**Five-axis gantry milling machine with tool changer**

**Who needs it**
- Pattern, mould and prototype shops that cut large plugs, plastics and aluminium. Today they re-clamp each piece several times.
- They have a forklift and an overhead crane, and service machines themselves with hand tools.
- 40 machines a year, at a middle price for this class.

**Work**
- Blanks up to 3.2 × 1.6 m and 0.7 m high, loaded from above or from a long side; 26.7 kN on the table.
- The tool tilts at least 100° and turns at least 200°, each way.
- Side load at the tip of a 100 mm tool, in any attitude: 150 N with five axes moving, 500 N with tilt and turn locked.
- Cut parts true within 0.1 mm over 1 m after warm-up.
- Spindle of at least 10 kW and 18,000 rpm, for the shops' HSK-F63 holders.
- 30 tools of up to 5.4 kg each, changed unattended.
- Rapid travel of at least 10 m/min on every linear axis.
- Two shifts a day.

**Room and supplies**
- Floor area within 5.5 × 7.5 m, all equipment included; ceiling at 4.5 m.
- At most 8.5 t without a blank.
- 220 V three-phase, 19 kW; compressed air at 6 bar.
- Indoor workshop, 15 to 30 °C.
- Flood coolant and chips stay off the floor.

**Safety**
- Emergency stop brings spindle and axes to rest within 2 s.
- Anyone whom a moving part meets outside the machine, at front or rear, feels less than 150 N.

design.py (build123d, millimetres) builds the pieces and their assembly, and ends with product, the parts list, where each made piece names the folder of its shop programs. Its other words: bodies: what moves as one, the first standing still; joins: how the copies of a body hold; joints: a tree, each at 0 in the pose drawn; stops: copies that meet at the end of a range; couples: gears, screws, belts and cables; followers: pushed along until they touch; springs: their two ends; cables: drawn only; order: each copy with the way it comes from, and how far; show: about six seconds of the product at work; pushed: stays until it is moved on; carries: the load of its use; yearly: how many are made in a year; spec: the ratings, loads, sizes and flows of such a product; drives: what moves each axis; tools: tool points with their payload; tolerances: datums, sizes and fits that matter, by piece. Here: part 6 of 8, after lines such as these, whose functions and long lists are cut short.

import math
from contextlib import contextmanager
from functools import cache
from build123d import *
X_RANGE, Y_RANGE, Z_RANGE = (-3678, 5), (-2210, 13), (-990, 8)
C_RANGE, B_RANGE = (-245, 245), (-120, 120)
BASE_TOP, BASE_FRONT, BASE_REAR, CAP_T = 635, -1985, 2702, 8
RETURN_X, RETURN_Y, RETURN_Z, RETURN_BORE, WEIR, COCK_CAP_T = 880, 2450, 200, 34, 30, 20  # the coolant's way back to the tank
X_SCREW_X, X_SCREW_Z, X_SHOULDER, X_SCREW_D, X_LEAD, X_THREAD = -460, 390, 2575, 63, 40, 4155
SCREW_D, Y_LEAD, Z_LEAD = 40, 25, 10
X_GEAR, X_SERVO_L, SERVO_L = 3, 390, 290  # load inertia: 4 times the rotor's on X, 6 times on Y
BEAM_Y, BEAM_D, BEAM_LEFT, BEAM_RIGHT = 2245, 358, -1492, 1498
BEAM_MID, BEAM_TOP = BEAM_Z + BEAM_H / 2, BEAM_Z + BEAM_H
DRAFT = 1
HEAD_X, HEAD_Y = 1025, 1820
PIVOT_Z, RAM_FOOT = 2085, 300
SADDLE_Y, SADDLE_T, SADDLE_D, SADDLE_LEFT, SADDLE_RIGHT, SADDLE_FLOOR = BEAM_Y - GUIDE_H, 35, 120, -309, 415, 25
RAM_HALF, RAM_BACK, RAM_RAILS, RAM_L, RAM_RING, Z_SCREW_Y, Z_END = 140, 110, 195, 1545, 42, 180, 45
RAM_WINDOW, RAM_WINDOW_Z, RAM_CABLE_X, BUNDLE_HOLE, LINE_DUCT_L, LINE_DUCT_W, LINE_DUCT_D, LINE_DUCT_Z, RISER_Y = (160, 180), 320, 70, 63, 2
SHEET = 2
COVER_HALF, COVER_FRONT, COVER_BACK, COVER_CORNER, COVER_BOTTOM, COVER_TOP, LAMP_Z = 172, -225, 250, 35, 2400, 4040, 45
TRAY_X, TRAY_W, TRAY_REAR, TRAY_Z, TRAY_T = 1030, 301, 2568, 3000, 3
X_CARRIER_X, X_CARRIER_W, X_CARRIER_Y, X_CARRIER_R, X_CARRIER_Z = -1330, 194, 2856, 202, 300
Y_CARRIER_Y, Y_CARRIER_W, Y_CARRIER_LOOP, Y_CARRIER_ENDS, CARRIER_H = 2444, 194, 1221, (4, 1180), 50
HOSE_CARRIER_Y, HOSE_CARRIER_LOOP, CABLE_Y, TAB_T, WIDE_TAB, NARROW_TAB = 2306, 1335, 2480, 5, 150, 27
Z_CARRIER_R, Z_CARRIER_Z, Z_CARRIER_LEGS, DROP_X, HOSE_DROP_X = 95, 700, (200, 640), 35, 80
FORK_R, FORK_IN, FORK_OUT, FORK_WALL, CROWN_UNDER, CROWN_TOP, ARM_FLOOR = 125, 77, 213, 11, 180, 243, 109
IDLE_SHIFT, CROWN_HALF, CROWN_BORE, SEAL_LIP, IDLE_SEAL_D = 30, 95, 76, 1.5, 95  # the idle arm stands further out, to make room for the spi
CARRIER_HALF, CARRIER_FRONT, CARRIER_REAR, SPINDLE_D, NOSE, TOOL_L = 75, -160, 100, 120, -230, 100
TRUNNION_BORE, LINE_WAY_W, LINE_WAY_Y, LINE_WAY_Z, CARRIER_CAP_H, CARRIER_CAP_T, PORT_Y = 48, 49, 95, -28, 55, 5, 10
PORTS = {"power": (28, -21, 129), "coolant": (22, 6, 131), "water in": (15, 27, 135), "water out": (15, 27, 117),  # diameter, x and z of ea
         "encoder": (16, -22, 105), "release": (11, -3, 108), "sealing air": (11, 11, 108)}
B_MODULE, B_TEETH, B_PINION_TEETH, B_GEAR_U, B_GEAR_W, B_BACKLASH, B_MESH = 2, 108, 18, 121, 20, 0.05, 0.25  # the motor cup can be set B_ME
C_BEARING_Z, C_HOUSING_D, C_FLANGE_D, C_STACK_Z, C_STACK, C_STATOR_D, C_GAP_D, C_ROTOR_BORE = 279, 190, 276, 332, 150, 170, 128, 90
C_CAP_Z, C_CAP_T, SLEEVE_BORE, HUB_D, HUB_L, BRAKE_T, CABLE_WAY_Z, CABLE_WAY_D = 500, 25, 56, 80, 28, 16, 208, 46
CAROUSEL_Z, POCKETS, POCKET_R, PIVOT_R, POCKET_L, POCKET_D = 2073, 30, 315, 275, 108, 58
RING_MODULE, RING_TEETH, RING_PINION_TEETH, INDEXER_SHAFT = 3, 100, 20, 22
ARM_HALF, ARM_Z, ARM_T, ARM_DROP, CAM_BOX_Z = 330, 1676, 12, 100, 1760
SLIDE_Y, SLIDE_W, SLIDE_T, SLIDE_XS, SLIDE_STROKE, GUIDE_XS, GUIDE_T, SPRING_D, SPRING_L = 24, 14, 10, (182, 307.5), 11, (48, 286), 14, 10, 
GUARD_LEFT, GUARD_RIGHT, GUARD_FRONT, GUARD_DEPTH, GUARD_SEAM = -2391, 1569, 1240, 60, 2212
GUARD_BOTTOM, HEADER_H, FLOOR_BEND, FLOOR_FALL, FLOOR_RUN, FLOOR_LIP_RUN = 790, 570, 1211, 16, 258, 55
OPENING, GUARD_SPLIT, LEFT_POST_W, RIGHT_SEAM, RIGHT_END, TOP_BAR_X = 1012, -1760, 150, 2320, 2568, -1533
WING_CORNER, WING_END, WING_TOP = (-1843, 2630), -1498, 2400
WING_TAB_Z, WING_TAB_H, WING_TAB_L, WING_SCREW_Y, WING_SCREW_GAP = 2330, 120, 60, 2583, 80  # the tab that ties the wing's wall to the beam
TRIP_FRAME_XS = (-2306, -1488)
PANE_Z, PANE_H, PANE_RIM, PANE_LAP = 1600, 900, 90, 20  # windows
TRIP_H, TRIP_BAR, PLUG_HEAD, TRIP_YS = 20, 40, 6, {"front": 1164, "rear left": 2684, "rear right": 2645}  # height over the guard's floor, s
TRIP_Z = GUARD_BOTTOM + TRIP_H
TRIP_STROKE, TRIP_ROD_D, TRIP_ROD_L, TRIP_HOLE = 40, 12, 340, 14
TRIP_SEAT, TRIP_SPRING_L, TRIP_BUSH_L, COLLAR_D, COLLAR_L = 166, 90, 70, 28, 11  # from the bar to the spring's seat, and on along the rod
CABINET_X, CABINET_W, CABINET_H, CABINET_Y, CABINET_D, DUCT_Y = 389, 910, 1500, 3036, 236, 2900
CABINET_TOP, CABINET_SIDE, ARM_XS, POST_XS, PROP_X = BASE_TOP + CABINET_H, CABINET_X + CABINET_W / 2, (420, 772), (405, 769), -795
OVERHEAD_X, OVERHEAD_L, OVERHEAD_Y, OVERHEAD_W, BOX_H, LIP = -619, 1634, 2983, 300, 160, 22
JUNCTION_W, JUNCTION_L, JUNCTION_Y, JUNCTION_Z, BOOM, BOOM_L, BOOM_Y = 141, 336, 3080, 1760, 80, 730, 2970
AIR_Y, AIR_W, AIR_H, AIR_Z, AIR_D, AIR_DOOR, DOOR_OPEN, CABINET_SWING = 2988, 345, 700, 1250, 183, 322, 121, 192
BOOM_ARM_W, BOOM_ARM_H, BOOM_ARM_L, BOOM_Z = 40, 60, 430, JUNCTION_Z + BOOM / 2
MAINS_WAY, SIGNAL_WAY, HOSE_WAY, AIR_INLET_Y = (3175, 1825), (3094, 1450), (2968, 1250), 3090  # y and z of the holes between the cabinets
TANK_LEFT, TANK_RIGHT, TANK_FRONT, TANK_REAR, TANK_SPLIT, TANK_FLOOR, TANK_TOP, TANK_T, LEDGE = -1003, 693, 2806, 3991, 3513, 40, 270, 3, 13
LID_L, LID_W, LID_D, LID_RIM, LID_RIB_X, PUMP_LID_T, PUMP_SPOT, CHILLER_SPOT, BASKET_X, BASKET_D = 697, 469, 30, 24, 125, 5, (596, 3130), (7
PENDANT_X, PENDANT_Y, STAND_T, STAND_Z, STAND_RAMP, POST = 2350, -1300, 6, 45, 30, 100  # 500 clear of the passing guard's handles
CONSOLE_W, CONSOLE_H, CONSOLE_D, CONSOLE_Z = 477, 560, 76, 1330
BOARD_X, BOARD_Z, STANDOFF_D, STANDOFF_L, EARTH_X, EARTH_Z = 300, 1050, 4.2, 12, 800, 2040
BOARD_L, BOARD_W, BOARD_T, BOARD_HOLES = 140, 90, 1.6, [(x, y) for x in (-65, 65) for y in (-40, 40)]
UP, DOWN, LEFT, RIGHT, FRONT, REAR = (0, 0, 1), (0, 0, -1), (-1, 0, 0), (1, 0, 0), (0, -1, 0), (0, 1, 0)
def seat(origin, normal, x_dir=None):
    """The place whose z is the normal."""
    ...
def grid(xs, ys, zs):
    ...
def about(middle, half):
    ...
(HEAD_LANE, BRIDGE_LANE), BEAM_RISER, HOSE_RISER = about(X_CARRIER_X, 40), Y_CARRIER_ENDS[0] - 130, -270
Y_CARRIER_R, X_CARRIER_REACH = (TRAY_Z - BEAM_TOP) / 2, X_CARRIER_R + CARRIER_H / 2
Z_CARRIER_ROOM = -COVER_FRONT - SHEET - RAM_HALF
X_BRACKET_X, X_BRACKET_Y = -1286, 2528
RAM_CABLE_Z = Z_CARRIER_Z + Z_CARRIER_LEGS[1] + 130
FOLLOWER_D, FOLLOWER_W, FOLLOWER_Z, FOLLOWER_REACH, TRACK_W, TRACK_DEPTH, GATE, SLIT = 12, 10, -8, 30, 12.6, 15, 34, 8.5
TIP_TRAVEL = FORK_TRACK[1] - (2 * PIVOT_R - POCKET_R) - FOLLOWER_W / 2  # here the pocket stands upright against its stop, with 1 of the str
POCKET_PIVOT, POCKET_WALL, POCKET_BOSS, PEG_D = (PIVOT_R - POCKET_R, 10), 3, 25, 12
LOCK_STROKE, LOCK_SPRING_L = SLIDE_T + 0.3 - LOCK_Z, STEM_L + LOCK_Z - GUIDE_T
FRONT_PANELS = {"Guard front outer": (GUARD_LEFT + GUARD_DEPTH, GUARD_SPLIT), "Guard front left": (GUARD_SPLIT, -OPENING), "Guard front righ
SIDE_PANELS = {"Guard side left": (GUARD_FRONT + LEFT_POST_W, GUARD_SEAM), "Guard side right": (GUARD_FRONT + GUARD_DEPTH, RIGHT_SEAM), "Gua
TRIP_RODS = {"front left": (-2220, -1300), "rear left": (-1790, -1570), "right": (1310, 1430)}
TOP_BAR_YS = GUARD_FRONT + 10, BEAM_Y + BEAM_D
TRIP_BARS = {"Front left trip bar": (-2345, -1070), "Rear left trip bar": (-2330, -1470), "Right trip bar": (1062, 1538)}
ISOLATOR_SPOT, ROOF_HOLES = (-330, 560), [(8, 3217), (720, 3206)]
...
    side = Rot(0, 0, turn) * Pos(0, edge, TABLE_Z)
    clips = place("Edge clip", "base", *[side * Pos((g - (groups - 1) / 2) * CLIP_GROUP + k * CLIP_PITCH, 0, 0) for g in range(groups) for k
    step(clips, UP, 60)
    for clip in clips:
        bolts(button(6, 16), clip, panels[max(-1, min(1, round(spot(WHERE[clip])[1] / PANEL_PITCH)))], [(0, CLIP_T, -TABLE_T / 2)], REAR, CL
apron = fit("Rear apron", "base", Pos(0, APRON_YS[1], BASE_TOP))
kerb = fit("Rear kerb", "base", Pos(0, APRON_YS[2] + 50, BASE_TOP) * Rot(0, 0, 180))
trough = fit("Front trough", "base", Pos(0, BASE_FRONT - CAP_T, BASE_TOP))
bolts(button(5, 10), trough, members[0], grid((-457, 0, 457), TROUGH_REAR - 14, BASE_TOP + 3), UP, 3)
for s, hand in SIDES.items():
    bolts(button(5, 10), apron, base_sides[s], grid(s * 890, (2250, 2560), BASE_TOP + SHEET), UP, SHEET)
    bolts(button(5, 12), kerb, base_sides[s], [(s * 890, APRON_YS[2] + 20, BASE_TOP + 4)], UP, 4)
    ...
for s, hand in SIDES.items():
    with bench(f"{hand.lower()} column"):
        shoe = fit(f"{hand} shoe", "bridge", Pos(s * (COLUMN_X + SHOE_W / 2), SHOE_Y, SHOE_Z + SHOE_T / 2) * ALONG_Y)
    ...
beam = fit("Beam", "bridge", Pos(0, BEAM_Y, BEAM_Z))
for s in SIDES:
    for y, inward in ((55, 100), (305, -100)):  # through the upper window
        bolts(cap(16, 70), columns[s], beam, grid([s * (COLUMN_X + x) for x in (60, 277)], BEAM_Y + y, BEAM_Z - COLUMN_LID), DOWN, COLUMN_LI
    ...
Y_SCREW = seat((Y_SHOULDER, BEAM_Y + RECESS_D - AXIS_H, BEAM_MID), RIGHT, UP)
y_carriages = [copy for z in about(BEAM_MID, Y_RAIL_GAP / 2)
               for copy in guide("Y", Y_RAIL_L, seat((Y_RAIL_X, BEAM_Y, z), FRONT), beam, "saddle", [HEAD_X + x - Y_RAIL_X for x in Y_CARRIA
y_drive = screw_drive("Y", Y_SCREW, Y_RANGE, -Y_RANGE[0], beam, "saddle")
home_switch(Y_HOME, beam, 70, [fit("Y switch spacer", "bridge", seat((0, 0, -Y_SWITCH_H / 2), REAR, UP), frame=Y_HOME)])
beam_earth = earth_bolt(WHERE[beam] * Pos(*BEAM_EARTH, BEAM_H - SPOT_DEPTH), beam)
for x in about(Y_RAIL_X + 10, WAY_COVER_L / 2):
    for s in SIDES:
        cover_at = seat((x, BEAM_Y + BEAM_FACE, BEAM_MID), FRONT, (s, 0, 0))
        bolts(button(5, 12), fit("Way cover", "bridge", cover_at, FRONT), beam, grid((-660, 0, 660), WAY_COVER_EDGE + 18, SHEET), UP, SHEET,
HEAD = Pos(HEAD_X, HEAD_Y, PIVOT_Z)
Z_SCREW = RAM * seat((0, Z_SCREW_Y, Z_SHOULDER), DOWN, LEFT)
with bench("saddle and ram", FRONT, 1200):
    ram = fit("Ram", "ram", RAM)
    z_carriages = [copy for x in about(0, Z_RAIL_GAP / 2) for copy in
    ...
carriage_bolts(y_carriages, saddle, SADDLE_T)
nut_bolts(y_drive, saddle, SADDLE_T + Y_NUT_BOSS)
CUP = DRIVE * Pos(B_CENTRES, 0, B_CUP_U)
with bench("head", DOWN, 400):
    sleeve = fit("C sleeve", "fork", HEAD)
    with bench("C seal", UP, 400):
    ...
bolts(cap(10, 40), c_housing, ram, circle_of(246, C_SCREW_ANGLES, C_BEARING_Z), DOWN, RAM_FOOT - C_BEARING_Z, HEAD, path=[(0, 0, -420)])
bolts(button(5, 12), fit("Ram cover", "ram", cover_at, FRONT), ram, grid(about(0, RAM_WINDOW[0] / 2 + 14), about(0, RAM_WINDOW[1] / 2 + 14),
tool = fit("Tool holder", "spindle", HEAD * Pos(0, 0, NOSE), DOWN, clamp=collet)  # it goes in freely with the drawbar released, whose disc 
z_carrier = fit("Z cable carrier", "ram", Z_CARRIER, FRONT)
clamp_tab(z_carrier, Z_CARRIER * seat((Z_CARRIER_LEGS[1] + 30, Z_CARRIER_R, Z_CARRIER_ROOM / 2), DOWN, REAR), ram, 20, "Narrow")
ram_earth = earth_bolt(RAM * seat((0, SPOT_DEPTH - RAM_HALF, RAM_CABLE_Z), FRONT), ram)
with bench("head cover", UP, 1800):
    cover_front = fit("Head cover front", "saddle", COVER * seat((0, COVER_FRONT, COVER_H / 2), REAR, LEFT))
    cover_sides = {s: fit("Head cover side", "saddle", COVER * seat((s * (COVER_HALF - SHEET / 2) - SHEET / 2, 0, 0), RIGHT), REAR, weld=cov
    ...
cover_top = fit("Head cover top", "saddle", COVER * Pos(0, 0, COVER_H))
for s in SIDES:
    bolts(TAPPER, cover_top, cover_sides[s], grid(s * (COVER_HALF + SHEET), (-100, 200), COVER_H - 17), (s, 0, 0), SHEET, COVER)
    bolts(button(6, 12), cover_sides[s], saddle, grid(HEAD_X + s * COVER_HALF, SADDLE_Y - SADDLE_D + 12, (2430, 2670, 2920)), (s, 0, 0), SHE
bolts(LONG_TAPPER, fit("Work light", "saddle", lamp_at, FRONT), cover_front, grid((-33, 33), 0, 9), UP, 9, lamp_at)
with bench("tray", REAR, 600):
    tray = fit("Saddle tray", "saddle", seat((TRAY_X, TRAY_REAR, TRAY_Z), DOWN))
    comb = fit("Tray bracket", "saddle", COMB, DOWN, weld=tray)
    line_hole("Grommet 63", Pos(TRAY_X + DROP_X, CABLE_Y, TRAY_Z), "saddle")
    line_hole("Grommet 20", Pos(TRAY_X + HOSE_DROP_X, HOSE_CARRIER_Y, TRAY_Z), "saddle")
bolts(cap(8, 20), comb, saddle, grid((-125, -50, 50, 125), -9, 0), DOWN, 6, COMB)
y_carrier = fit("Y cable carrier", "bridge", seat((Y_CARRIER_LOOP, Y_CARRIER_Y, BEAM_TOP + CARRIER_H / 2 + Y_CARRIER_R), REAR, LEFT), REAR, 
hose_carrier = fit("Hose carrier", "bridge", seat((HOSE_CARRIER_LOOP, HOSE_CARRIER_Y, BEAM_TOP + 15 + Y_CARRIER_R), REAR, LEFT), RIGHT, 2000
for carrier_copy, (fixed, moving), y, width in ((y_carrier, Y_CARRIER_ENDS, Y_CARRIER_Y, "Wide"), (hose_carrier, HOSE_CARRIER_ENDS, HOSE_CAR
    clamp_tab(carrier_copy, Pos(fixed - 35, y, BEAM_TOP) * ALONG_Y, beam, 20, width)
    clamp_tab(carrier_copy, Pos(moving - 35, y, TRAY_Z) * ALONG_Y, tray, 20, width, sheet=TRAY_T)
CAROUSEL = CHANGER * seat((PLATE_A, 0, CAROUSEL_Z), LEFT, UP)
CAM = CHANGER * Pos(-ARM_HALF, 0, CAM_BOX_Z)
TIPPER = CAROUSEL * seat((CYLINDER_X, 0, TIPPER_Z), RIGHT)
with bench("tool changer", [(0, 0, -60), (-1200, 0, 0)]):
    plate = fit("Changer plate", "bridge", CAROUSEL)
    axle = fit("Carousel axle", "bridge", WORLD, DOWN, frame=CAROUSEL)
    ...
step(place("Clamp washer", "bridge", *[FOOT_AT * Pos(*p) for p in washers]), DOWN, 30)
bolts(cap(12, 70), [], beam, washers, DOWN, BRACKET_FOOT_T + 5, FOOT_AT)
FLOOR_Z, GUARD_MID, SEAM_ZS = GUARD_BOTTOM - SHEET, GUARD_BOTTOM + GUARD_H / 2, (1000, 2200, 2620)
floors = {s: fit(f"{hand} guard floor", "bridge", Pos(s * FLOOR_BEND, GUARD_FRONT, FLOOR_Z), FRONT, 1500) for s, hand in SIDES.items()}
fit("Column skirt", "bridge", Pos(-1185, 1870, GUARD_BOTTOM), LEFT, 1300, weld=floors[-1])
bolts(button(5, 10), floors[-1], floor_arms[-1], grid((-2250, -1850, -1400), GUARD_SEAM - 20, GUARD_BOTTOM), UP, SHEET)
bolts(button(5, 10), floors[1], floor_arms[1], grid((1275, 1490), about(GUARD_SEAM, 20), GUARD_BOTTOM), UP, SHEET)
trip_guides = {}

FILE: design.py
def trip_bar_on(name, body, xs, y, s, floor):
    """A bar that faces toward s, on two sprung rods that run in ball bushes on a floor, each with its switch."""
    guides, bush_y = trip_guides.setdefault(body, []), TRIP_SEAT + TRIP_SPRING_L
    for x in xs:
        at = Pos(x, y, GUARD_BOTTOM) * Rot(0, 0, 90 - 90 * s)
        rod_at, bush_at = at * seat((0, 0, TRIP_H), FRONT, LEFT), at * Pos(0, -bush_y - TRIP_BUSH_L / 2, 0)
        with bench(f"{body} rod {len(guides) + 1}", [(0, 0, 0.5), (0, -90, 0), (0, 0, 60)], frame=at):
            g = {"rod": fit("Trip rod", body, rod_at), "sleeve": fit("Trip sleeve", body, Pos(0, 0, TRIP_SEAT), UP, TRIP_ROD_L, rod_at)}
            bolts(("Set", 5, 8), [], [g["sleeve"]], [(TRIP_ROD_D / 2 + 8, 0, TRIP_SEAT - COLLAR_L / 2)], RIGHT, 0, rod_at)
            g["spring"] = fit("Trip spring", "bridge", Pos(0, 0, bush_y) * FLIP, UP, TRIP_ROD_L, rod_at)
            g["bush"] = fit("Trip bush", "bridge", WORLD, FRONT, TRIP_ROD_L, bush_at)
            g["collar"] = fit("Trip collar", body, Pos(0, 0, bush_y + TRIP_BUSH_L), UP, 50, rod_at, clamp=g["rod"])
        bolts(button(5, 10), floor, g["bush"], grid((-15, 15), (-25, 25), -SHEET), DOWN, SHEET, bush_at)
        switch_at = at * Pos(COLLAR_D / 2 + 3 + 20, 13 - TRIP_SEAT, 0)
        g["switch"] = fit("Trip switch", "bridge", WORLD, UP, 60, switch_at)
        bolts(button(4, 12), floor, g["switch"], grid((-12, 12), 0, -SHEET), DOWN, SHEET, switch_at)
        guides.append(g)
    rail = fit(name, body, Pos(sum(TRIP_BARS[name]) / 2, y + s * TRIP_BAR / 2, TRIP_Z) * Rot(90 + 90 * s, 0, 0), (0, s, 0))
    for g in guides:
        bolts(cap(5, 12), rail, g["rod"], [(0, 0, -2)], DOWN, 2, WHERE[g["rod"]], TRIP_BAR - 2)
    for x, way in zip(TRIP_BARS[name], (LEFT, RIGHT)):
        fit("Trip bar plug", body, seat((x - PLUG_HEAD * way[0], y + s * TRIP_BAR / 2, TRIP_Z), way), way, 25, press=rail)


with bench("guard wing", LEFT, 1300):
    wing_floor = fit("Wing floor", "bridge", Pos(*WING_CORNER, FLOOR_Z))
    wing_wall = fit("Wing wall", "bridge", seat((*WING_CORNER, GUARD_BOTTOM), FRONT), weld=wing_floor)
    rear_post = fit("Rear corner post", "bridge", seat((GUARD_LEFT + GUARD_DEPTH / 2, GUARD_SEAM + 20, GUARD_MID), RIGHT, UP), weld=[wing_floor, wing_wall])
    wing_roof = fit("Wing roof", "bridge", Pos(*WING_CORNER, WING_TOP), weld=wing_wall)
    fit("Wing rim", "bridge", Pos(*WING_CORNER, WING_TOP + SHEET), weld=wing_roof)
    frame_sides = [fit("Trip frame side", "bridge", Pos(x, 2452.5, FLOOR_Z - 15) * ALONG_Y, DOWN, weld=wing_floor) for x in TRIP_FRAME_XS]
    fit("Trip frame rail", "bridge", Pos(sum(TRIP_FRAME_XS) / 2, 2660, FLOOR_Z - 15), DOWN, weld=frame_sides)
    trip_bar_on("Rear left trip bar", "rear left trip", TRIP_RODS["rear left"], TRIP_YS["rear left"], 1, wing_floor)
bolts(button(5, 10), wing_floor, floor_arms[-1], grid((-2250, -1850, -1400), GUARD_SEAM + 20, GUARD_BOTTOM), UP, SHEET)
BEAM_END = Pos(BEAM_LEFT, WING_SCREW_Y, BEAM_MID) * Rot(0, -DRAFT, 0)
bolts(button(6, 12), wing_wall, beam, grid(-SHEET, 0, about(WING_TAB_Z - BEAM_MID, WING_SCREW_GAP / 2)), LEFT, SHEET, BEAM_END)


def wall(name, at, way, window=None):
    with bench(name.lower(), way, 200):
        panel = fit(name, "bridge", at)
        if window:
            fit(window, "bridge", Pos(0, PANE_Z - GUARD_MID, SHEET + 3), frame=at, glue=panel)
        if name == "Guard side right":
            for y in (1379, 2042):
                handle_at = seat((GUARD_RIGHT, y, 1000), RIGHT, UP)
                bolts(button(5, 12), panel, fit("Pull handle", "bridge", handle_at, RIGHT), grid((-60, 60), 0, -SHEET), DOWN, SHEET, handle_at)
    return panel


def seam(panel, other, x, y, way, zs=SEAM_ZS):
    """Screws from inside a panel's flange, which meets another at (x, y)."""
    bolts(button(5, 10) if "post" in other else TAPPER, panel, other, grid(x + SHEET * way[0], y + SHEET * way[1], zs), way, SHEET)


def corner_post(s, depth):
    x, y = (GUARD_LEFT + GUARD_DEPTH / 2, GUARD_RIGHT - GUARD_DEPTH / 2)[s > 0], GUARD_FRONT + depth / 2
    with bench(f"{SIDES[s].lower()} corner", FRONT):
        post = fit(f"{SIDES[s]} corner post", "bridge", seat((x, y, GUARD_MID - SHEET / 2), RIGHT, UP))
        fit(f"{SIDES[s]} post cap", "bridge", Pos(x, y, BEAM_TOP - SHEET), weld=post)
        fit("Corner bumper", "bridge", Pos(x + 8 * s, GUARD_FRONT, 900), FRONT, glue=post)
    return post


def side_wall(name, s, window=None):
    x, (y0, y1) = (GUARD_LEFT, GUARD_RIGHT)[s > 0], SIDE_PANELS[name]
    panel = wall(name, seat((x, (y0 + y1) / 2, GUARD_MID), (-s, 0, 0), (0, -s, 0)), (s, 0, 0), window)
    bolts(TAPPER, floors[s], panel, grid(x - 35 * s, (y0 + 70, y1 - 70 - 90 * (y1 < RIGHT_END)), FLOOR_Z), DOWN, SHEET)
    return panel


def front_wall(name, s, xs, window=None):
    panel = wall(name, seat((sum(FRONT_PANELS[name]) / 2, GUARD_FRONT, GUARD_MID), REAR, LEFT), FRONT, window)
    bolts(TAPPER, floors[s], panel, grid(xs, GUARD_FRONT + 35, FLOOR_Z), DOWN, SHEET)
    return panel


SEAM_Y, SEAM_LEFT, SEAM_RIGHT = GUARD_FRONT + 35, GUARD_LEFT + 35, GUARD_RIGHT - 35
side_left = side_wall("Guard side left", -1, "Left window")
seam(side_left, rear_post, SEAM_LEFT, GUARD_SEAM, FRONT)
left_post = corner_post(-1, LEFT_POST_W)
seam(side_left, left_post, SEAM_LEFT, GUARD_FRONT + LEFT_POST_W, REAR)
front_outer = front_wall("Guard front outer", -1, (-2150, -1850))
seam(front_outer, left_post, GUARD_LEFT + GUARD_DEPTH, SEAM_Y, RIGHT)
front_left = front_wall("Guard front left", -1, (-1680, -1400), "Front left window")
seam(front_outer, front_left, GUARD_SPLIT, SEAM_Y, LEFT)
side_rear = side_wall("Guard side rear", 1)
side_right = side_wall("Guard side right", 1, "Right window")
seam(side_right, side_rear, SEAM_RIGHT, RIGHT_SEAM, FRONT)
right_post = corner_post(1, GUARD_DEPTH)
seam(side_right, right_post, SEAM_RIGHT, GUARD_FRONT + GUARD_DEPTH, REAR, [z + 30 for z in SEAM_ZS])
front_right = front_wall("Guard front right", 1, (1270, 1400), "Front right window")
seam(front_right, right_post, GUARD_RIGHT - GUARD_DEPTH, SEAM_Y, LEFT)
headers = {s: fit(f"{hand} header", "bridge", seat((s * OPENING / 2, GUARD_FRONT, BEAM_TOP - HEADER_H / 2), REAR, LEFT), FRONT) for s, hand in SIDES.items()}
for header, other, x, way in ((headers[-1], front_left, -OPENING, RIGHT), (headers[1], front_right, OPENING, LEFT), (headers[1], headers[-1], 0, RIGHT)):
    seam(header, other, x, SEAM_Y, way, SEAM_ZS[1:])
curtain = fit("Strip curtain", "bridge", Pos(0, GUARD_FRONT + 22, BEAM_TOP - HEADER_H), FRONT)
for s in SIDES:
    bolts(LONG_TAPPER, curtain, headers[s], grid((250 * s, 750 * s), GUARD_FRONT + 20, BEAM_TOP - HEADER_H - 5), DOWN, 5)
with bench("guard roof bars"):
    top_bar = fit("Guard top bar", "bridge", Pos(TOP_BAR_X, sum(TOP_BAR_YS) / 2, BEAM_TOP + 20) * ALONG_Y)
    cross_bar = fit("Guard cross bar", "bridge", Pos((GUARD_LEFT + 15 + TOP_BAR_X - 20) / 2, GUARD_SEAM - 27, BEAM_TOP + 15), weld=top_bar)
    fit("Guard rear bar", "bridge", Pos((GUARD_LEFT + GUARD_DEPTH + TOP_BAR_X - 20) / 2, GUARD_SEAM + 17, BEAM_TOP), weld=top_bar)
    hanger = fit("Left guard hanger", "bridge", Pos(TOP_BAR_X + 20, 2350, BEAM_TOP) * Rot(0, 0, -90), weld=top_bar)
bolts(cap(8, 20), hanger, beam, grid(TOP_BAR_X + 78, (2290, 2420), BEAM_TOP + 8), UP, 8)
bolts(button(5, 10), front_left, top_bar, [(TOP_BAR_X, SEAM_Y, BEAM_TOP - SHEET)], DOWN, SHEET)
bolts(TAPPER, side_left, cross_bar, [(SEAM_LEFT, GUARD_SEAM - 27, BEAM_TOP - SHEET)], DOWN, SHEET)
hanger = fit("Right guard hanger", "bridge", Pos(BEAM_RIGHT + 2, Y_CARRIER_Y, BEAM_TOP))
bolts(button(6, 16), hanger, beam, grid(BEAM_RIGHT - 40, about(Y_CARRIER_Y, 20), BEAM_TOP + 6), UP, 6)
bolts(LONG_TAPPER, hanger, side_rear, grid(SEAM_RIGHT, about(Y_CARRIER_Y, 20), BEAM_TOP + 6), UP, 6)
trip_bar_on("Front left trip bar", "front left trip", TRIP_RODS["front left"], TRIP_YS["front"], -1, floors[-1])
trip_bar_on("Right trip bar", "front right trip", TRIP_RODS["right"], TRIP_YS["front"], -1, floors[1])
trip_bar_on("Right trip bar", "rear right trip", TRIP_RODS["right"], TRIP_YS["rear right"], 1, floors[1])

# ---- cabinets
CABINET_MID, CABINET_REAR, WALL_Y = BASE_TOP + CABINET_H / 2, CABINET_Y + CABINET_D, CABINET_Y + SHEET
duct = fit("Cable duct", "base", seat((CABINET_X, DUCT_Y, CABINET_MID), REAR, LEFT), REAR, 500)
for x, post in zip(POST_XS, posts):
    bolts(button(6, 12), duct, post, grid(x, DUCT_Y + SHEET, (760, 1850)), REAR, SHEET)
line_hole("Edge trim", Pos(CABLE_WINDOW[0], DUCT_Y + 70, BASE_TOP + SHEET))
line_hole("Grommet 40", seat((CABINET_SIDE - 9 - SHEET, *HOSE_WAY), LEFT))
duct_cover = fit("Duct cover", "base", Pos(DUCT_COVER_XS[1], (DUCT_Y + CABINET_Y) / 2 + 1, CABINET_TOP))
bolts(TAPPER, duct_cover, duct, grid(DUCT_COVER_XS, DUCT_COVER_YS, CABINET_TOP + SHEET), UP, SHEET)
BOOM_START, BOOM_FOOT = CABINET_SIDE + JUNCTION_W + 1, Pos(POST_XS[1], DUCT_Y + SHEET, JUNCTION_Z - BOOM_ARM_H / 2)
with bench("supply boom", REAR, 400):
    boom_foot = fit("Boom foot", "base", BOOM_FOOT * Pos(0, BOOM_FOOT_T / 2, 0) * ALONG_Y)
    boom_arm = fit("Boom arm", "base", BOOM_FOOT * Pos(BOOM_ARM_L / 2 - 40, BOOM_FOOT_T + BOOM_ARM_W / 2, 0), REAR, weld=boom_foot)
    boom = fit("Inner supply duct", "base", Pos(BOOM_START + BOOM_L / 2 - 7, BOOM_Y, BOOM_Z), weld=boom_arm)
    boom_end = fit("Outer supply duct", "base", Pos(BOOM_START + 1.5 * BOOM_L - 7, BOOM_Y, BOOM_Z), RIGHT, weld=boom)
    for (which, length), tube in zip(SUPPLY_LS.items(), (boom, boom_end)):
        top = WHERE[tube] * Pos(0, 0, BOOM / 2)
        bolts(TAPPER, fit(f"{which} duct lid", "base", top), tube, grid(about(0, length / 2 - 22), (-25, 25), SHEET), UP, SHEET, top)
bolts(cap(8, 60), [boom_foot, duct], posts[1], grid((-25, 25), BOOM_FOOT_T, (-45, 45)), REAR, BOOM_FOOT_T + SHEET, BOOM_FOOT)
BACK_WALL = seat((CABINET_X, CABINET_Y, CABINET_MID), REAR, LEFT)
BOARD = seat((BOARD_X, CABINET_Y + STANDOFF_L, BOARD_Z), REAR, LEFT)
with bench("control cabinet", REAR, 400):
    cabinet = fit("Control cabinet", "base", BACK_WALL)
    cabinet_sides = {s: fit(f"Cabinet {hand.lower()} side", "base", seat((CABINET_X + s * (CABINET_W - SHEET) / 2 - SHEET / 2, CABINET_Y + CABINET_D / 2, CABINET_MID), RIGHT), (s, 0, 0), weld=cabinet)
                     for s, hand in SIDES.items()}
    for s in SIDES:
        fit("Door lip", "base", seat((CABINET_X + s * (CABINET_W - LIP - SHEET) / 2, CABINET_REAR - DOOR_GAP, CABINET_MID), FRONT), REAR, weld=cabinet_sides[s])
    fit("Earth stud", "base", seat((EARTH_X, WALL_Y, EARTH_Z), REAR), REAR, 40, press=cabinet)
    line_hole("Cable seal", seat((CABLE_WINDOW[0], WALL_Y, CABLE_WINDOW[1]), REAR))
    line_hole("Grommet 25", Pos(*ROOF_HOLES[1], CABINET_TOP))
    standoffs = [fit("Board standoff", "base", Pos(x, y, -STANDOFF_L), DOWN, 40, BOARD, press=cabinet) for x, y in BOARD_HOLES]
for x, arm in zip(ARM_XS, arms):
    bolts(button(6, 12), cabinet, arm, grid(x, about(CABINET_Y + CABINET_D / 2, 60), BASE_TOP + SHEET), UP, SHEET)
junction = fit("Junction box", "base", Pos(CABINET_SIDE + JUNCTION_W / 2, JUNCTION_Y, JUNCTION_Z))
bolts(TAPPER, cabinet_sides[1], junction, grid(CABINET_SIDE - SHEET, (3070, 3220), about(JUNCTION_Z + 60, 35)), LEFT, SHEET)
line_hole("Grommet 40", seat((CABINET_SIDE + SHEET, *MAINS_WAY), RIGHT))
line_hole("Grommet 40", seat((CABINET_SIDE + JUNCTION_W - SHEET, BOOM_Y, BOOM_Z), LEFT))
MAINS = Pos(CABINET_SIDE + JUNCTION_W / 2, 3085, JUNCTION_Z + SHEET)
mount_unit("Mains terminal", MAINS, junction)

with bench("junction lid"):
    junction_lid = fit("Junction lid", "base", Pos(CABINET_SIDE + JUNCTION_W / 2, JUNCTION_Y, JUNCTION_Z + 120))
    fit("Junction grip", "base", Pos(CABINET_SIDE + 24, 2977, JUNCTION_Z + 130 + SHEET) * ALONG_Y, weld=junction_lid)
bolts(TAPPER, junction_lid, junction, grid(CABINET_SIDE + JUNCTION_W / 2, about(JUNCTION_Y, JUNCTION_L / 2 - 13), JUNCTION_Z + 120 + SHEET), UP, SHEET)
air_cabinet = fit("Air cabinet", "base", seat((CABINET_SIDE, AIR_Y, AIR_Z), RIGHT), RIGHT, 300)
bolts(TAPPER, air_cabinet, cabinet_sides[1], grid(CABINET_SIDE + SHEET, (3060, 3135), about(AIR_Z, 300)), RIGHT, SHEET)
for name, way in (("Grommet 25", SIGNAL_WAY), ("Grommet 40", HOSE_WAY)):
    line_hole(name, seat((CABINET_SIDE + SHEET, *way), RIGHT))
air_inlet = mount_in_panel("Air inlet", seat((CABINET_SIDE + AIR_D / 2, AIR_INLET_Y, AIR_Z - AIR_H / 2), DOWN))
for name, z in (("Valve island", 1420), ("Grease pump", 1080)):
    mount_unit(name, seat((CABINET_SIDE + SHEET, 2930, z), RIGHT), air_cabinet)


@contextmanager
def hung(body, wall, wall_frame, door_frame, zs, t):
    """A door that is built aside with its flag hinges, which are then screwed to a wall. Yields the list that takes the door, and then the first hinge's leaves."""
    with bench(body, REAR, 100):
        yield (parts := [])
        hinges = {z: unit_step(door_frame, REAR, 100, ("Hinge pin leaf", "base", door_frame.inverse() * wall_frame * Pos(0, 0, z)), ("Hinge door leaf", body, Pos(0, 0, z))) for z in zs}
        for z, (_, leaf) in hinges.items():
            bolts_and_nuts(12, [leaf, parts[0]], grid((37, 52), 3, z + 15), REAR, 3 + t, door_frame)
    for z, (leaf, _) in hinges.items():
        bolts(TAPPER, leaf, wall, grid((-36, -20), -3, z - 15), REAR, 3, wall_frame)
    parts += hinges[zs[0]]


HINGE_AT = Pos(CABINET_SIDE + AIR_D + 3, AIR_Y + AIR_W / 2 + 6, AIR_Z)
DOOR = HINGE_AT * Rot(0, 0, DOOR_OPEN - 90)
with hung("air cabinet door", air_cabinet, HINGE_AT, DOOR, (-250, 250), 3) as air_door:
    air_door.append(fit("Air cabinet door", "air cabinet door", DOOR * seat((0, 0, 0), FRONT)))
AMPLIFIER_XS = range(10, 600, 90)  # X, Y, Z, C, B, carousel, cam box
UNIT_SPOTS = [("Spindle drive", 680, 1000), ("Motion controller", 330, 1900), ("Power supply", 560, 1880), ("Main breaker", CABINET_X - ISOLATOR_SPOT[0], CABINET_MID + ISOLATOR_SPOT[1]),
              ("Contactor", 690, 1650), ("Contactor", 770, 1650), ("Safety relay", 620, 1650),
              ("Supply breaker", 380, 1690), ("Chiller breaker", 430, 1690), ("Pump starter", 490, 1690)] + [("Servo amplifier", x, 1450) for x in AMPLIFIER_XS]
for name, x, z in UNIT_SPOTS:
    mount_unit(name, seat((x, WALL_Y, z), REAR, LEFT), cabinet)
for name, z in zip(("Cabinet fan", "Outlet filter"), VENT_ZS):
    mount_unit(name, seat((CABINET_X - CABINET_W / 2 + SHEET, CABINET_Y + CABINET_D / 2, z), RIGHT), cabinet_sides[-1], 100, None)
fit("IO board", "base", BOARD, REAR, 300)
bolts(button(3, 6), [], standoffs, [(x, y, BOARD_T) for x, y in BOARD_HOLES], UP, BOARD_T, BOARD)
mount_in_panel("Roof vent", Pos(*ROOF_HOLES[0], CABINET_TOP))
mount_unit("Braking resistor", Pos(620, 3150, CABINET_TOP), cabinet)
bolts(TAPPER, fit("Resistor hood", "base", seat((675, 3151, CABINET_TOP + BOX_H), DOWN)), cabinet, grid(about(675, 140), about(3151, 80), CABINET_TOP + SHEET), UP, SHEET)
CABINET_DOOR, CABINET_HINGE = BACK_WALL * Pos(0, 0, CABINET_D), Pos(CABINET_X - CABINET_W / 2 - 6, CABINET_REAR + SHEET, CABINET_MID)
door_seal = fit("Door seal", "base", Pos(0, 0, CABINET_D - DOOR_GAP), UP, 50, BACK_WALL, glue=cabinet)
LATCHES = {name: CABINET_DOOR * Pos(x, y, SHEET) for name, (x, y, _) in zip(("lower latch", "upper latch"), LATCH_SPOTS)}
with hung("cabinet door", cabinet_sides[-1], CABINET_HINGE * ALONG_Y, CABINET_HINGE, (-550, 0, 550), SHEET) as cabinet_door:
    cabinet_door.append(fit("Cabinet door", "cabinet door", CABINET_DOOR))
    door_earth = fit("Earth stud", "cabinet door", CABINET_DOOR * Pos(*DOOR_EARTH) * FLIP, FRONT, 40, press=cabinet_door[0])
    mount_in_panel("Isolator handle", CABINET_DOOR * Pos(*ISOLATOR_SPOT, SHEET), "cabinet door")
    latch_parts = {name: [mount_in_panel("Latch barrel", at, "cabinet door"), fit("Latch cam", name, WORLD, DOWN, 60, at)] for name, at in LATCHES.items()}
carrier_bracket = fit("X carrier bracket", "bridge", Pos(X_BRACKET_X, X_BRACKET_Y, BEAM_TOP))
bolts(button(6, 12), carrier_bracket, beam, grid(X_BRACKET_X + 150, about(X_BRACKET_Y, 40), BEAM_TOP + 3), UP, 3)
x_carrier = fit("X cable carrier", "base", seat((X_CARRIER_X, X_CARRIER_Y, X_CARRIER_Z), LEFT, UP), UP, 2500)
clamp_tab(x_carrier, Pos(X_CARRIER_X, X_BRACKET_Y + 46, BEAM_TOP + 3), beam, 20, through=[carrier_bracket])
with bench("overhead cabinet", UP, 700):
    overhead = fit("Overhead cabinet", "base", Pos(OVERHEAD_X, OVERHEAD_Y, CABINET_TOP))
    carrier_hanger = fit("Carrier hanger", "base", Pos(X_CARRIER_X, X_CARRIER_Y + X_CARRIER_REACH, CABINET_TOP) * Rot(0, 180, 0), DOWN, weld=overhead)
line_hole("Edge trim", Pos(CABLE_WINDOW[0], DUCT_Y + 70, CABINET_TOP + SHEET))
line_hole("Edge trim", Pos(X_CARRIER_X, CARRIER_WINDOW_Y, CABINET_TOP + SHEET))
bolts(TAPPER, overhead, duct, grid((-38, 170), DUCT_Y + 70, CABINET_TOP + SHEET), UP, SHEET)
bolts(TAPPER, overhead, cabinet, grid((-38, 170), CABINET_Y + 45, CABINET_TOP + SHEET), UP, SHEET)
bolts(button(6, 12), overhead, prop_plate, grid(about(PROP_X, 40), about(OVERHEAD_Y, 70), CABINET_TOP + SHEET), UP, SHEET)
bolts(TAPPER, fit("Overhead lid", "base", Pos(OVERHEAD_X, OVERHEAD_Y, CABINET_TOP + BOX_H)), overhead,
      grid([OVERHEAD_X + 756 * k for k in (-1, 0, 1)], about(OVERHEAD_Y, OVERHEAD_W / 2 - 13), CABINET_TOP + BOX_H + SHEET), UP, SHEET)
clamp_tab(x_carrier, seat((X_CARRIER_X, X_CARRIER_Y + X_CARRIER_REACH, CABINET_TOP - 35), FRONT), carrier_hanger, 20)
bolts(button(5, 12), x_carrier, carrier_hanger, grid([X_CARRIER_X + 55 * k for k in (-1, 0, 1)], X_CARRIER_Y + X_CARRIER_REACH - TAB_T, CABINET_TOP - 58), FRONT, TAB_T)  # the loop hangs on these

# ---- coolant tank
TANK_X, TANK_Y, LID_Y = (TANK_LEFT + TANK_RIGHT) / 2, (TANK_FRONT + TANK_REAR) / 2, TANK_REAR - LID_W / 2
with bench("coolant tank", REAR, 1400):
    tank = fit("Tank trough", "base", Pos(TANK_X, TANK_Y, TANK_FLOOR))
    tank_walls = [fit(f"Tank {end} wall", "base", seat((TANK_X, y, TANK_FLOOR + TANK_H / 2), (0, s, 0), (-s, 0, 0)), (0, -s, 0), weld=tank) for end, s, y in (("front", 1, TANK_FRONT), ("rear", -1, TANK_REAR))]
    for x in SPOUT_XS:
        fit("Return spout", "base", seat((x, SPOUT_Y, RETURN_Z), REAR), FRONT, weld=tank_walls[0])
    baffle = fit("Tank baffle", "base", Pos(TANK_X, TANK_SPLIT, TANK_TOP - 20), weld=tank)
    fit("Tank divider", "base", seat((DIVIDER_X, TANK_SPLIT - 33 - DIVIDER_L / 2, TANK_FLOOR + TANK_T + DIVIDER_H / 2), RIGHT), weld=tank)
    for x in about(TANK_X, 700):
        fit("Tank skid", "base", Pos(x, TANK_Y, TANK_FLOOR / 2) * ALONG_Y, DOWN, weld=tank)
    ledge = fit("Left ledge cover", "base", Pos(TANK_LEFT - LEDGE / 2 - 4, TANK_Y, TANK_TOP), weld=tank)
    fit("Rear ledge cover", "base", Pos(TANK_RIGHT + LEDGE / 2 + 4, TANK_REAR - 220, TANK_TOP), weld=tank)
    fit("Front ledge cover", "base", Pos(TANK_RIGHT + LEDGE / 2 + 4, TANK_Y - 220, TANK_TOP), weld=tank)
    cheeks = [fit("Handle cheek", "base", seat((HANDLE_X, y + 1.5, HANDLE_Z), FRONT), weld=ledge) for y in HANDLE_YS]
    handle = fit("Tank handle", "base", seat((HANDLE_X, 3133, HANDLE_Z), REAR), REAR, 600, weld=cheeks)
    for end in (FLIP, Pos(0, 0, 540)):
        fit("Tube plug", "base", WORLD, UP, 30, WHERE[handle] * end, press=handle)
    for name, x in (("Outer handle box", -1172), ("Inner handle box", -1064)):
        fit(name, "base", seat((x, sum(HANDLE_YS) / 2, HANDLE_Z + 28), DOWN), weld=cheeks)
    for s, hand in SIDES.items():
        lid_at = Pos(TANK_X + s * (TANK_L - LID_L) / 2, LID_Y, TANK_TOP + SHEET - LID_D)
        lid = fit(f"{hand} tank lid", "base", lid_at, rests=[baffle, tank_walls[1]])
        for u in (-1, 1):
            fit("Lid rib", "base", lid_at * Pos(u * LID_RIB_X, 0, SHEET + 6) * ALONG_Y, weld=lid)
            for v in (-1, 1):
                fit("Corner rib", "base", lid_at * Pos(260 * u, 146 * v, SHEET + 6) * Rot(0, 0, -45 * u * v), weld=lid)
    fit("Middle tank lid", "base", Pos(TANK_X, LID_Y, TANK_TOP), rests=[baffle, tank_walls[1]])
    basket_at = Pos(BASKET_X, (TANK_FRONT + TANK_SPLIT) / 2, TANK_TOP - BASKET_D + SHEET)
    fit("Filter mat", "base", basket_at * Pos(10, 0, SHEET), rests=fit("Chip basket", "base", basket_at, rests=[baffle, tank_walls[0]]))
    pump_lid = fit("Pump lid", "base", Pos(FRONT_LID[0], TANK_FRONT, TANK_TOP))  # its front edge lies on the wall's flange
    bolts(button(5, 10), pump_lid, baffle, grid((-135, 0, 600), TANK_SPLIT - 17, TANK_TOP + PUMP_LID_T), UP, PUMP_LID_T)
    for name, at in (("Spindle chiller", CHILLER_SPOT), ("Coolant pump", PUMP_SPOT)):
        mount_unit(name, Pos(*at, TANK_TOP + PUMP_LID_T), pump_lid, screw=button(5, 10))

# ---- pendant
PENDANT = Pos(PENDANT_X, PENDANT_Y, 0)
CONSOLE = PENDANT * seat((0, -POST / 2, CONSOLE_Z), FRONT)
FACE = CONSOLE * Pos(0, 0, CONSOLE_D + SHEET)
with bench("pendant", RIGHT, 600):
    stand = fit("Pendant base", "base", PENDANT * Pos(0, 0, STAND_Z) * Rot(0, 0, 45))
    post = fit("Pendant post", "base", PENDANT * seat((0, 0, (POST_TOP + STAND_Z + STAND_T) / 2), FRONT, UP), weld=stand)
    fit("Pendant post cap", "base", PENDANT * Pos(0, 0, POST_TOP), weld=post)
    for a in range(45, 360, 90):
        castor_at = PENDANT * Rot(0, 0, a) * Pos(CASTOR_R, 0, LOBE_Z) * Rot(0, 0, 110)
        bolts(cap(10, 20), stand, fit("Castor", "base", castor_at, DOWN), [(0, 0, STAND_T)], UP, STAND_T, castor_at)
    elbow_glands = [fit("Elbow gland", "base", WHERE[stand] * Pos(*p) * Rot(0, 0, -45), DOWN, 60) for p in GLAND_SPOTS]
    console = fit("Console case", "base", CONSOLE, FRONT)
    bolts(button(6, 12), console, post, grid((-30, 30), (-100, 100), SHEET), UP, SHEET, CONSOLE)
    line_hole("Grommet 25", CONSOLE * Pos(0, 0, SHEET))
    mount_in_panel("Beacon", CONSOLE * seat((BEACON_X, CONSOLE_H / 2, CONSOLE_D / 2), REAR))
    with bench("console face", FRONT):
        console_face = fit("Console face", "base", CONSOLE * Pos(0, 0, CONSOLE_D))
        mount_in_panel("Emergency stop", FACE * Pos(*STOP_SPOT))
        mount_in_panel("Jog wheel", FACE * Pos(*JOG_SPOT))
        mount_in_panel("Cable gland", FACE * Pos(*LEAD_SPOT), nut="Gland nut")
        mount_unit("Screen", FACE * Pos(40, 135), console_face)
        mount_unit("Keypad", FACE * Pos(40, -120), console_face)
    bolts(TAPPER, console_face, console, grid(about(0, CONSOLE_W / 2 - 13), (-220, 0, 220), 0), UP, SHEET, FACE)
    RACK = PENDANT * Pos(15, -POST / 2 - CONSOLE_D - SHEET, CONSOLE_Z - CONSOLE_H / 2 + SHEET)
    rack = fit("Console tray", "base", RACK, FRONT)
    bolts(TAPPER, rack, console_face, grid((-110, 90), -SHEET, 22), FRONT, SHEET, RACK)
    bolts_and_nuts(12, [rack, fit("Tool cup", "base", RACK * Pos(150, -55, SHEET), [(0, -20, 0), (0, 0, 700)])], [(150, -55, 0)], DOWN, SHEET + 3, RACK)
    with bench("remote jog handle"):
        remote = fit("Remote jog handle", "base", RACK * Pos(-200, -92, SHEET + 4) * ALONG_Y)
        join("magnet", fit("Handle magnet", "base", RACK * Pos(-185, -92, SHEET), DOWN, glue=remote), rack)


# ======================================================================== motion
def joint(name, kind, on, moves, frame, axis, stroke=None, **more):
    return {"name": name, "type": kind, "on": on, "moves": moves, "at": spot(frame), "axis": heading(frame, axis), **({"range": list(stroke)} if stroke else {}), **more}


def stops(name, stroke, low, high):
    return [{"joint": name, "at": at, "between": list(pair)} for at, pair in zip(stroke, (low, high))]


def screw_force(torque, lead):
    """Thrust of a ball screw at 90% efficiency, in N."""
    return round(2 * math.pi * torque * 0.9 / (lead / 1000), -1)

JOINTS = [joint("X", "slide", "base", "bridge", WHERE[x_carriages[1][0]], RIGHT, X_RANGE),
          joint("X screw", "hinge", "base", "X screw", X_SCREW, UP),
          joint("X rotor", "hinge", "base", "X rotor", X_SERVO * Pos(0, 0, -X_SERVO_L / 2), UP),
          joint("Y", "slide", "bridge", "saddle", WHERE[y_carriages[0]], RIGHT, Y_RANGE),
          joint("Y screw", "hinge", "bridge", "Y screw", Y_SCREW, UP),
          joint("Z", "slide", "saddle", "ram", WHERE[z_carriages[0]], RIGHT, Z_RANGE),
          joint("Z screw", "hinge", "ram", "Z screw", Z_SCREW, UP),
          joint("C", "hinge", "ram", "fork", HEAD * Pos(0, 0, C_BEARING_Z), UP, C_RANGE),
          joint("B", "hinge", "fork", "spindle carrier", HEAD, REAR, B_RANGE),
          joint("B rotor", "hinge", "fork", "B rotor", CUP, DOWN),
          joint("spindle", "hinge", "spindle carrier", "spindle", HEAD * Pos(0, 0, NOSE), UP),
          joint("carousel", "hinge", "bridge", "carousel", CAROUSEL, UP),
          joint("carousel pinion", "hinge", "bridge", "carousel pinion", INDEXER, UP),
          joint("tipper", "slide", "bridge", "tipper", TIPPER, UP, (0, TIP_TRAVEL), after={"arm turn": 90}),
          joint("pocket", "hinge", "carousel", "pocket", CAROUSEL * Pos(-PIVOT_R, 0, FOLLOWER_Z + FOLLOWER_REACH + POCKET_PIVOT[1]), FRONT, (0, 90)),
          joint("arm lift", "slide", "bridge", "arm quill", CAM, UP, (-ARM_DROP, 0)),
          joint("arm turn", "hinge", "arm quill", "double arm", CAM, UP),
          *[joint(body, "slide", "double arm", body, at * Pos(SLIDE_XS[0], 0, SLIDE_T / 2), RIGHT, (-SLIDE_STROKE, 0)) for body, (at, *_) in grips.items()],
          *[joint(body, "slide", "double arm", body, WHERE[plunger], UP, (-1, LOCK_STROKE), after={"arm lift": -ARM_DROP}) for body, (plunger, *_) in locks.items()],
          *[joint(body, "slide", "bridge", body, WHERE[guides[0]["bush"]] * Pos(0, 0, TRIP_H), FRONT, (0, TRIP_STROKE)) for body, guides in trip_guides.items()],
          joint("air cabinet door", "hinge", "base", "air cabinet door", HINGE_AT, UP, (-DOOR_OPEN, 114), holds_by=air_door[1:]),
          joint("cabinet door", "hinge", "base", "cabinet door", CABINET_HINGE, UP, (0, CABINET_SWING), holds_by=cabinet_door[1:]),
          *[joint(name, "hinge", "cabinet door", name, at, way, (0, 90), holds_by=latch_parts[name]) for (name, at), way in zip(LATCHES.items(), (DOWN, UP))]]
STOPS = (stops("X", X_RANGE, (buffer_bars[1], x_buffers[1, 1]), (buffer_bars[1], x_buffers[1, -1]))
         + stops("Y", Y_RANGE, (y_drive["housing"], y_drive["near"]), (y_drive["housing"], y_drive["far"]))
         + stops("Z", Z_RANGE, (z_drive["housing"], z_drive["near"]), (z_drive["housing"], z_drive["far"]))
         + stops("tipper", (0, TIP_TRAVEL), tipper[::-1], (f"Tool pocket-{POCKETS // 2 + 1}", stop_screw)) + stops("arm lift", (-ARM_DROP, 0), (quill, cam_box), (quill, cam_box))
         + [{"joint": "air cabinet door", "at": -DOOR_OPEN, "between": [air_door[0], air_cabinet]}, {"joint": "cabinet door", "at": 0, "between": [cabinet_door[0], cabinet_sides[1]]}]
         + [stop for body, (_, slide, _, way) in grips.items() for stop in stops(body, (-SLIDE_STROKE, 0), (slide, way), (slide, way))]
         + [stop for body, (plunger, _, shroud, stem, way) in locks.items() for stop in stops(body, (-1, LOCK_STROKE), (stem, shroud), (plunger, way))]
         + [stop for body, (g, _) in trip_guides.items() for stop in stops(body, (0, TRIP_STROKE), (g["collar"], g["bush"]), (g["sleeve"], g["bush"]))])
SPRINGS = [{"copy": spring, "from": [BODY_OF[spring], spot(WHERE[spring])], "to": [body, spot(WHERE[spring], (0, 0, length))]} for spring, body, length in
           [(parts[2], body, SPRING_L) for body, parts in grips.items()] + [(parts[1], body, LOCK_SPRING_L) for body, parts in locks.items()]
           + [(g["spring"], body, TRIP_SPRING_L) for body, guides in trip_guides.items() for g in guides]]
B_RATIO, RING_RATIO = B_TEETH / B_PINION_TEETH, RING_TEETH / RING_PINION_TEETH
COUPLES = [{"follows": "X screw", "drive": "X", "ratio": 360 / X_LEAD, "between": [x_screw, x_nut], "unit": True},
           {"follows": "X rotor", "drive": "X screw", "ratio": X_GEAR, "between": [x_rotor, x_shaft], "unit": True},
           {"follows": "Y screw", "drive": "Y", "ratio": -360 / Y_LEAD, "between": [y_drive["screw"], y_drive["nut"]], "unit": True},
           {"follows": "Z screw", "drive": "Z", "ratio": -360 / Z_LEAD, "between": [z_drive["screw"], z_drive["nut"]], "unit": True},
           {"follows": "B rotor", "drive": "B", "ratio": -B_RATIO, "between": [b_pinion, b_gear]},
           {"follows": "carousel pinion", "drive": "carousel", "ratio": -RING_RATIO, "between": [ring_pinion, ring_gear]}]
DRIVES = [{"joint": "X", "by": [x_servo, x_rotor], "rated": screw_force(18.6 * X_GEAR * 0.95, X_LEAD), "peak": screw_force(45 * X_GEAR * 0.95, X_LEAD), "speed": 250, "brake": True},
          {"joint": "Y", "by": y_drive["servo"], "rated": screw_force(15, Y_LEAD), "peak": screw_force(45, Y_LEAD), "speed": 400, "brake": True},
          {"joint": "Z", "by": z_drive["servo"], "rated": screw_force(15, Z_LEAD), "peak": screw_force(45, Z_LEAD), "speed": 200, "brake": True},
          {"joint": "C", "by": c_motor, "rated": 85, "peak": 250, "speed": 200, "brake": True},
          {"joint": "B", "by": b_motor, "rated": round(16.5 * B_RATIO * 0.94), "peak": round(48 * B_RATIO * 0.94), "speed": 110, "brake": True},
          {"joint": "spindle", "by": spindle, "rated": 12, "peak": 18, "speed": 20000 * 6},
          {"joint": "carousel", "by": indexer, "rated": round(48 * RING_RATIO * 0.97), "peak": round(120 * RING_RATIO * 0.97), "speed": 90, "brake": True},
          {"joint": "tipper", "by": tipper, "rated": 410, "peak": 480, "speed": 200},
          {"joint": "arm lift", "by": [cam_box, quill], "rated": 800, "peak": 1600, "speed": 300, "brake": True},
          {"joint": "arm turn", "by": [quill, cam_shaft], "rated": 60, "peak": 150, "speed": 240, "brake": True}]
SHOW = [{"move": {"X": -1900, "Y": -1025, "carousel": 60}, "seconds": 1.5}, {"move": {"Z": -650, "B": 45, "spindle": 720}, "seconds": 1},
        {"move": {"X": -2600, "Y": -1600, "C": 130, "spindle": 1800}, "seconds": 1}, {"move": {"X": -1900, "Y": -500, "C": -130, "B": -80, "spindle": 2880}, "seconds": 1.5},
        {"move": {"X": 0, "Y": 0, "Z": 0, "C": 0, "B": 0, "carousel": 0}, "seconds": 1.5}]


# ======================================================================== wiring and hoses
# Mains: 3 x 220 V, 50 A, in 16 mm2 through the supply ducts to the mains terminal and the 63 A main breaker; two contactors in series feed the spindle drive and the pump starter.
# The power supply and the chiller have breakers of their own. From the cabinet's earth stud, wires go to its door, the base, the beam and the ram.
# 325 V DC bus, 2 x 16 mm2, fused at 63 A: from the spindle drive to the seven 30 A servo amplifiers (X, Y, Z, C, B, carousel, cam box); the braking resistor hangs on it.
# 24 V DC, 15 A, in 1.5 mm2: from the power supply to the motion controller, safety relay, IO board, cabinet fan and pendant, and along the amplifiers for their logic and the brakes.
# The spindle, 40 A, has four screened single cores of 10 mm2, and a cable for its encoder and its drawbar and tool sensors.
# Each servo has one hybrid cable (power, earth, encoder, brake) to its own amplifier: 4 mm2 for X (24 A), 2.5 mm2 for Y and Z (15 A), 1.5 mm2 for the changer's two.
# The C and B motors have 1.5 and 1 mm2, and their ring encoders cables of their own. The controller's command bus runs to the spindle drive and along the amplifiers.
# The IO board switches the valve island (C and B brakes, tool release, tipper), the grease pump, pump starter and work light; the pendant's panel switches the beacon.
# The board feeds the home switches, tipper sensors and air pressure switch with 24 V and 0 V, and reads them, through the sensor cables.
# The Z overtravel switch has a cable of its own to the Z amplifier's limit input.
# The emergency stop has a cable of its own to the safety relay, and so has the chain of eight trip switches; each has two channels. The relay's instant outputs
# make all eight drives brake under power (stop category 1); 1.5 s later, when the spindle has stopped too, it drops both contactors and every drive's safe torque off.
# Air, 6 bar: inlet, valve island, then to both ports of the two brakes, the spindle (release and sealing air) and both ends of the tipper. No hose passes through the control cabinet.
# Coolant: tank, pump, the spindle's jets, table, channels and gutters, strainers, base sides, drain elbows, chip basket, tank. Water: chiller, spindle and back.
# Grease: pump, then one line each to the bridge and the saddle, which branch to every carriage and ball nut; the metering tees aren't drawn
# Lines that share a way lie side by side, round in holes and flat in carriers and ducts; where they regroup they cross, and their plugs and ties aren't drawn
ACROSS = sorted(((u, v) for u in range(-45, 46) for v in range(-28, 29)), key=lambda p: math.hypot(*p))


@cache
def lanes(ds, high):
    """Places across a way for lines of these diameters, each as near its middle as those before it allow."""
    places = []
    for d in ds:
        places.append(next(p for p in ACROSS if abs(p[1]) <= (high - d) / 2 and all(math.dist(p, q) >= (d + e) / 2 - 0.3 for q, e in zip(places, ds))))
    return places


def cable(d, finish, *legs):
    """A cable through corners, given as legs of (body, point, ...). Each corner is kept with the ways into it and out of it."""
    bodies, points = zip(*[(body, tuple(p)) for body, *corners in legs for p in corners])
    ways = [tuple(round(v, 3) + 0.0 for v in (Vector(b) - Vector(a)).normalized()) for a, b in zip(points, points[1:])]
    turns = [(p, PASSES.get(p, into), PASSES.get(p, out)) for p, into, out in zip(points, ways[:1] + ways, ways + ways[-1:])]
    return d, finish, bodies, [(*turn, points if k in (0, len(ways)) else ()) for k, turn in enumerate(turns)]


def laid(lines):
    """Lays the lines that take the same corner side by side, with bends of three diameters or more where there is room."""
    bundles, thins, cables = {}, {}, []
    for n in sorted(range(len(lines)), key=lambda n: -lines[n][0]):
        for turn in lines[n][3]:
            bundles.setdefault(turn, []).append(n)
    for n, (d, finish, bodies, turns) in enumerate(lines):
        bends, thin = [], Plane((0, 0, 0), z_dir=turns[0][1]).x_dir
        for turn in turns:
            point, into, out = turn[0], Vector(turn[1]), Vector(turn[2])
            high, side = FLAT.get(point, (60, thin))
            side = Vector(side) * math.copysign(1, Vector(side).dot(thin) + 1e-3)
            thin = thins.setdefault(turn, (side - into * side.dot(into)).normalized() if side.cross(into).length > 0.1 else Plane((0, 0, 0), z_dir=into).x_dir)
            ds, angle = tuple(lines[m][0] for m in bundles[turn]), into.get_angle(out)
            shifts = [into.cross(thin) * u + thin * v for u, v in lanes(ds, high)]
            shift, cut, swing = shifts[bundles[turn].index(n)], 0, lambda v: v
            if angle > 1:
                axis = into.cross(out).normalized()
                radius = BEND_R.get(point) or max((3.1 if len(ds) > 1 else 4) * e + s.dot(axis.cross(into)) for e, s in zip(ds, shifts))
                cut, swing = radius * math.tan(math.radians(angle / 2)), lambda v: v.rotate(Axis((0, 0, 0), axis), angle)
            bends.append((Vector(point), cut, (into * -1, shift, turn[1]), (out, swing(shift), turn[2])))
            thin = swing(thin)
        room = [1] + [min(1, ((b[0] - a[0]).length - 1) / (a[1] + b[1] + 1e-6)) for a, b in zip(bends, bends[1:])] + [1]
        through = [[body, spot(Pos(point + away * cut * min(room[k:k + 2]) + shift)), list(way)]
                   for k, (body, (point, cut, *ends)) in enumerate(zip(bodies, bends)) for away, shift, way in ends[:1 + (cut > 0)]]
        cables.append({"d": d, "finish": finish, "through": through})
    return cables


def in_frame(frame, *points):
    return [tuple(spot(frame, p)) for p in points]


def socket(name, x, z):
    """From the sockets of a unit on the cabinet's back wall to the wiring plane behind the door."""
    wide, high, depth = UNITS[name][3:]
    x += 12 * (max(wide // 40, 1) % 2 == 0)
    return (x, WALL_Y + depth - 6, z + high / 2 - 18), (x, WIRE_Y, z + high / 2 - 18)


def terminal(name, x, z, s):
    """From the power terminals on top of a drive (s = 1), or from those under it and on to the wiring plane."""
    y, face = WALL_Y + TERMINALS[s], z + s * UNITS[name][4] / 2
    return [(x, y, face - 6 * s), (x, y, face + 55 * s)] + [(x, WIRE_Y, face - 55)] * (s < 0)


WIRE_Y, DUCT_LANE, UNDER_DUCT, AIR_LANE, (HEAD_RISER, BRIDGE_RISER, BASE_RISER) = CABINET_REAR - 19, DUCT_Y + 70, BASE_TOP - 40, CABINET_SIDE + 150, (18, 68, 112)
X_LOOP_Z, Y_LOOP_X, Z_LOOP_Z = X_CARRIER_Z - X_CARRIER_R, Y_CARRIER_LOOP + Y_CARRIER_R, PIVOT_Z + RAM_FOOT + Z_CARRIER_Z - Z_CARRIER_R
X_LEG_YS, Y_LEG_ZS, Z_LEG_XS = about(X_CARRIER_Y, X_CARRIER_R), (BEAM_TOP + CARRIER_H / 2, TRAY_Z + CARRIER_H / 2), about(HEAD_X, Z_CARRIER_R)

Z_LEG_Y, UNDER_TRAY, RAM_ENTRY_Z, DUCT_X = HEAD_Y - RAM_HALF - Z_CARRIER_ROOM / 2, TRAY_Z - 24, PIVOT_Z + RAM_FOOT + RAM_CABLE_Z, HEAD_X - COVER_HALF + SHEET + (LINE_DUCT_D - SHEET) / 2
HOSE_LOOP = [(HOSE_CARRIER_LOOP + Y_CARRIER_R, HOSE_CARRIER_Y, z + 15) for z in (BEAM_TOP, TRAY_Z)]
X_RUN = {x: [(x, X_LEG_YS[1] - 4, CABINET_TOP + up), (x, X_LEG_YS[1], X_LOOP_Z), (x, X_LEG_YS[0], X_LOOP_Z), (x, X_LEG_YS[0], BEAM_TOP + 70), (x, CABLE_Y, BEAM_TOP + 70)]
         for x, up in ((HEAD_LANE, 115), (BRIDGE_LANE, 58))}
Y_RUN = [(x, CABLE_Y, z) for x, z in ((BEAM_RISER - 5, BEAM_TOP + 45), (Y_CARRIER_ENDS[0], Y_LEG_ZS[0]), (Y_LOOP_X, Y_LEG_ZS[0]), (Y_LOOP_X, Y_LEG_ZS[1]), (Y_CARRIER_ENDS[1], Y_LEG_ZS[1]), (TRAY_X + DROP_X, TRAY_Z + 55))]
COMB_RUN = [(HEAD_X - 76, SADDLE_Y + 6, UNDER_TRAY), (HEAD_X - 147, 2130, UNDER_TRAY + 1), (DUCT_X, HEAD_Y + COVER_BACK + 4, UNDER_TRAY + 16)]
DUCT_RUN = [(DUCT_X, RISER_Y, UNDER_TRAY + 16), (DUCT_X, RISER_Y, LINE_DUCT_Z), (DUCT_X, Z_LEG_Y, LINE_DUCT_Z)]
Z_RUN = [(Z_LEG_XS[0], Z_LEG_Y, LINE_DUCT_Z - 170), (Z_LEG_XS[0], Z_LEG_Y, Z_LOOP_Z), (Z_LEG_XS[1], Z_LEG_Y, Z_LOOP_Z), (Z_LEG_XS[1], Z_LEG_Y, RAM_ENTRY_Z - 125)]
# In the idle arm the spindle's lines make a full turn of slack, which winds up and opens as B tilts; C twists all lines over the 1.5 m of the ram.
LOOP_Y, LOOP_R, LINE_Y = FORK_OUT + IDLE_SHIFT - 26, 92, SPINDLE_D / 2 + 18
B_LOOP = in_frame(HEAD, *[(x, LOOP_Y, z) for x, z in ((0, CABLE_WAY_Z), (-LOOP_R, 90), (-LOOP_R, -LOOP_R), (LOOP_R, -LOOP_R), (LOOP_R, 100), (0, 100), (0, 0))])
B_RUN = in_frame(HEAD, (0, LINE_Y, -3), (0, LINE_Y + 1, 76))
PORT = {name: in_frame(HEAD, (x, PORT_Y - 6, z))[0] for name, (_, x, z) in PORTS.items()}
BEND_R = {**{p: X_CARRIER_R for run in X_RUN.values() for p in run[1:3]}, **{p: Y_CARRIER_R for p in Y_RUN[2:4] + HOSE_LOOP}, **{p: Z_CARRIER_R for p in Z_RUN[1:3]}, **{p: LOOP_R for p in B_LOOP[2:4]},
          **{in_frame(WHERE[gland], (0, 0, -GLAND_R))[0]: GLAND_R for gland in elbow_glands}}
PASSES = {**{p: FRONT for p in COMB_RUN + list(PORT.values())}, B_RUN[1]: UP}  # points that the lines pass in a set direction
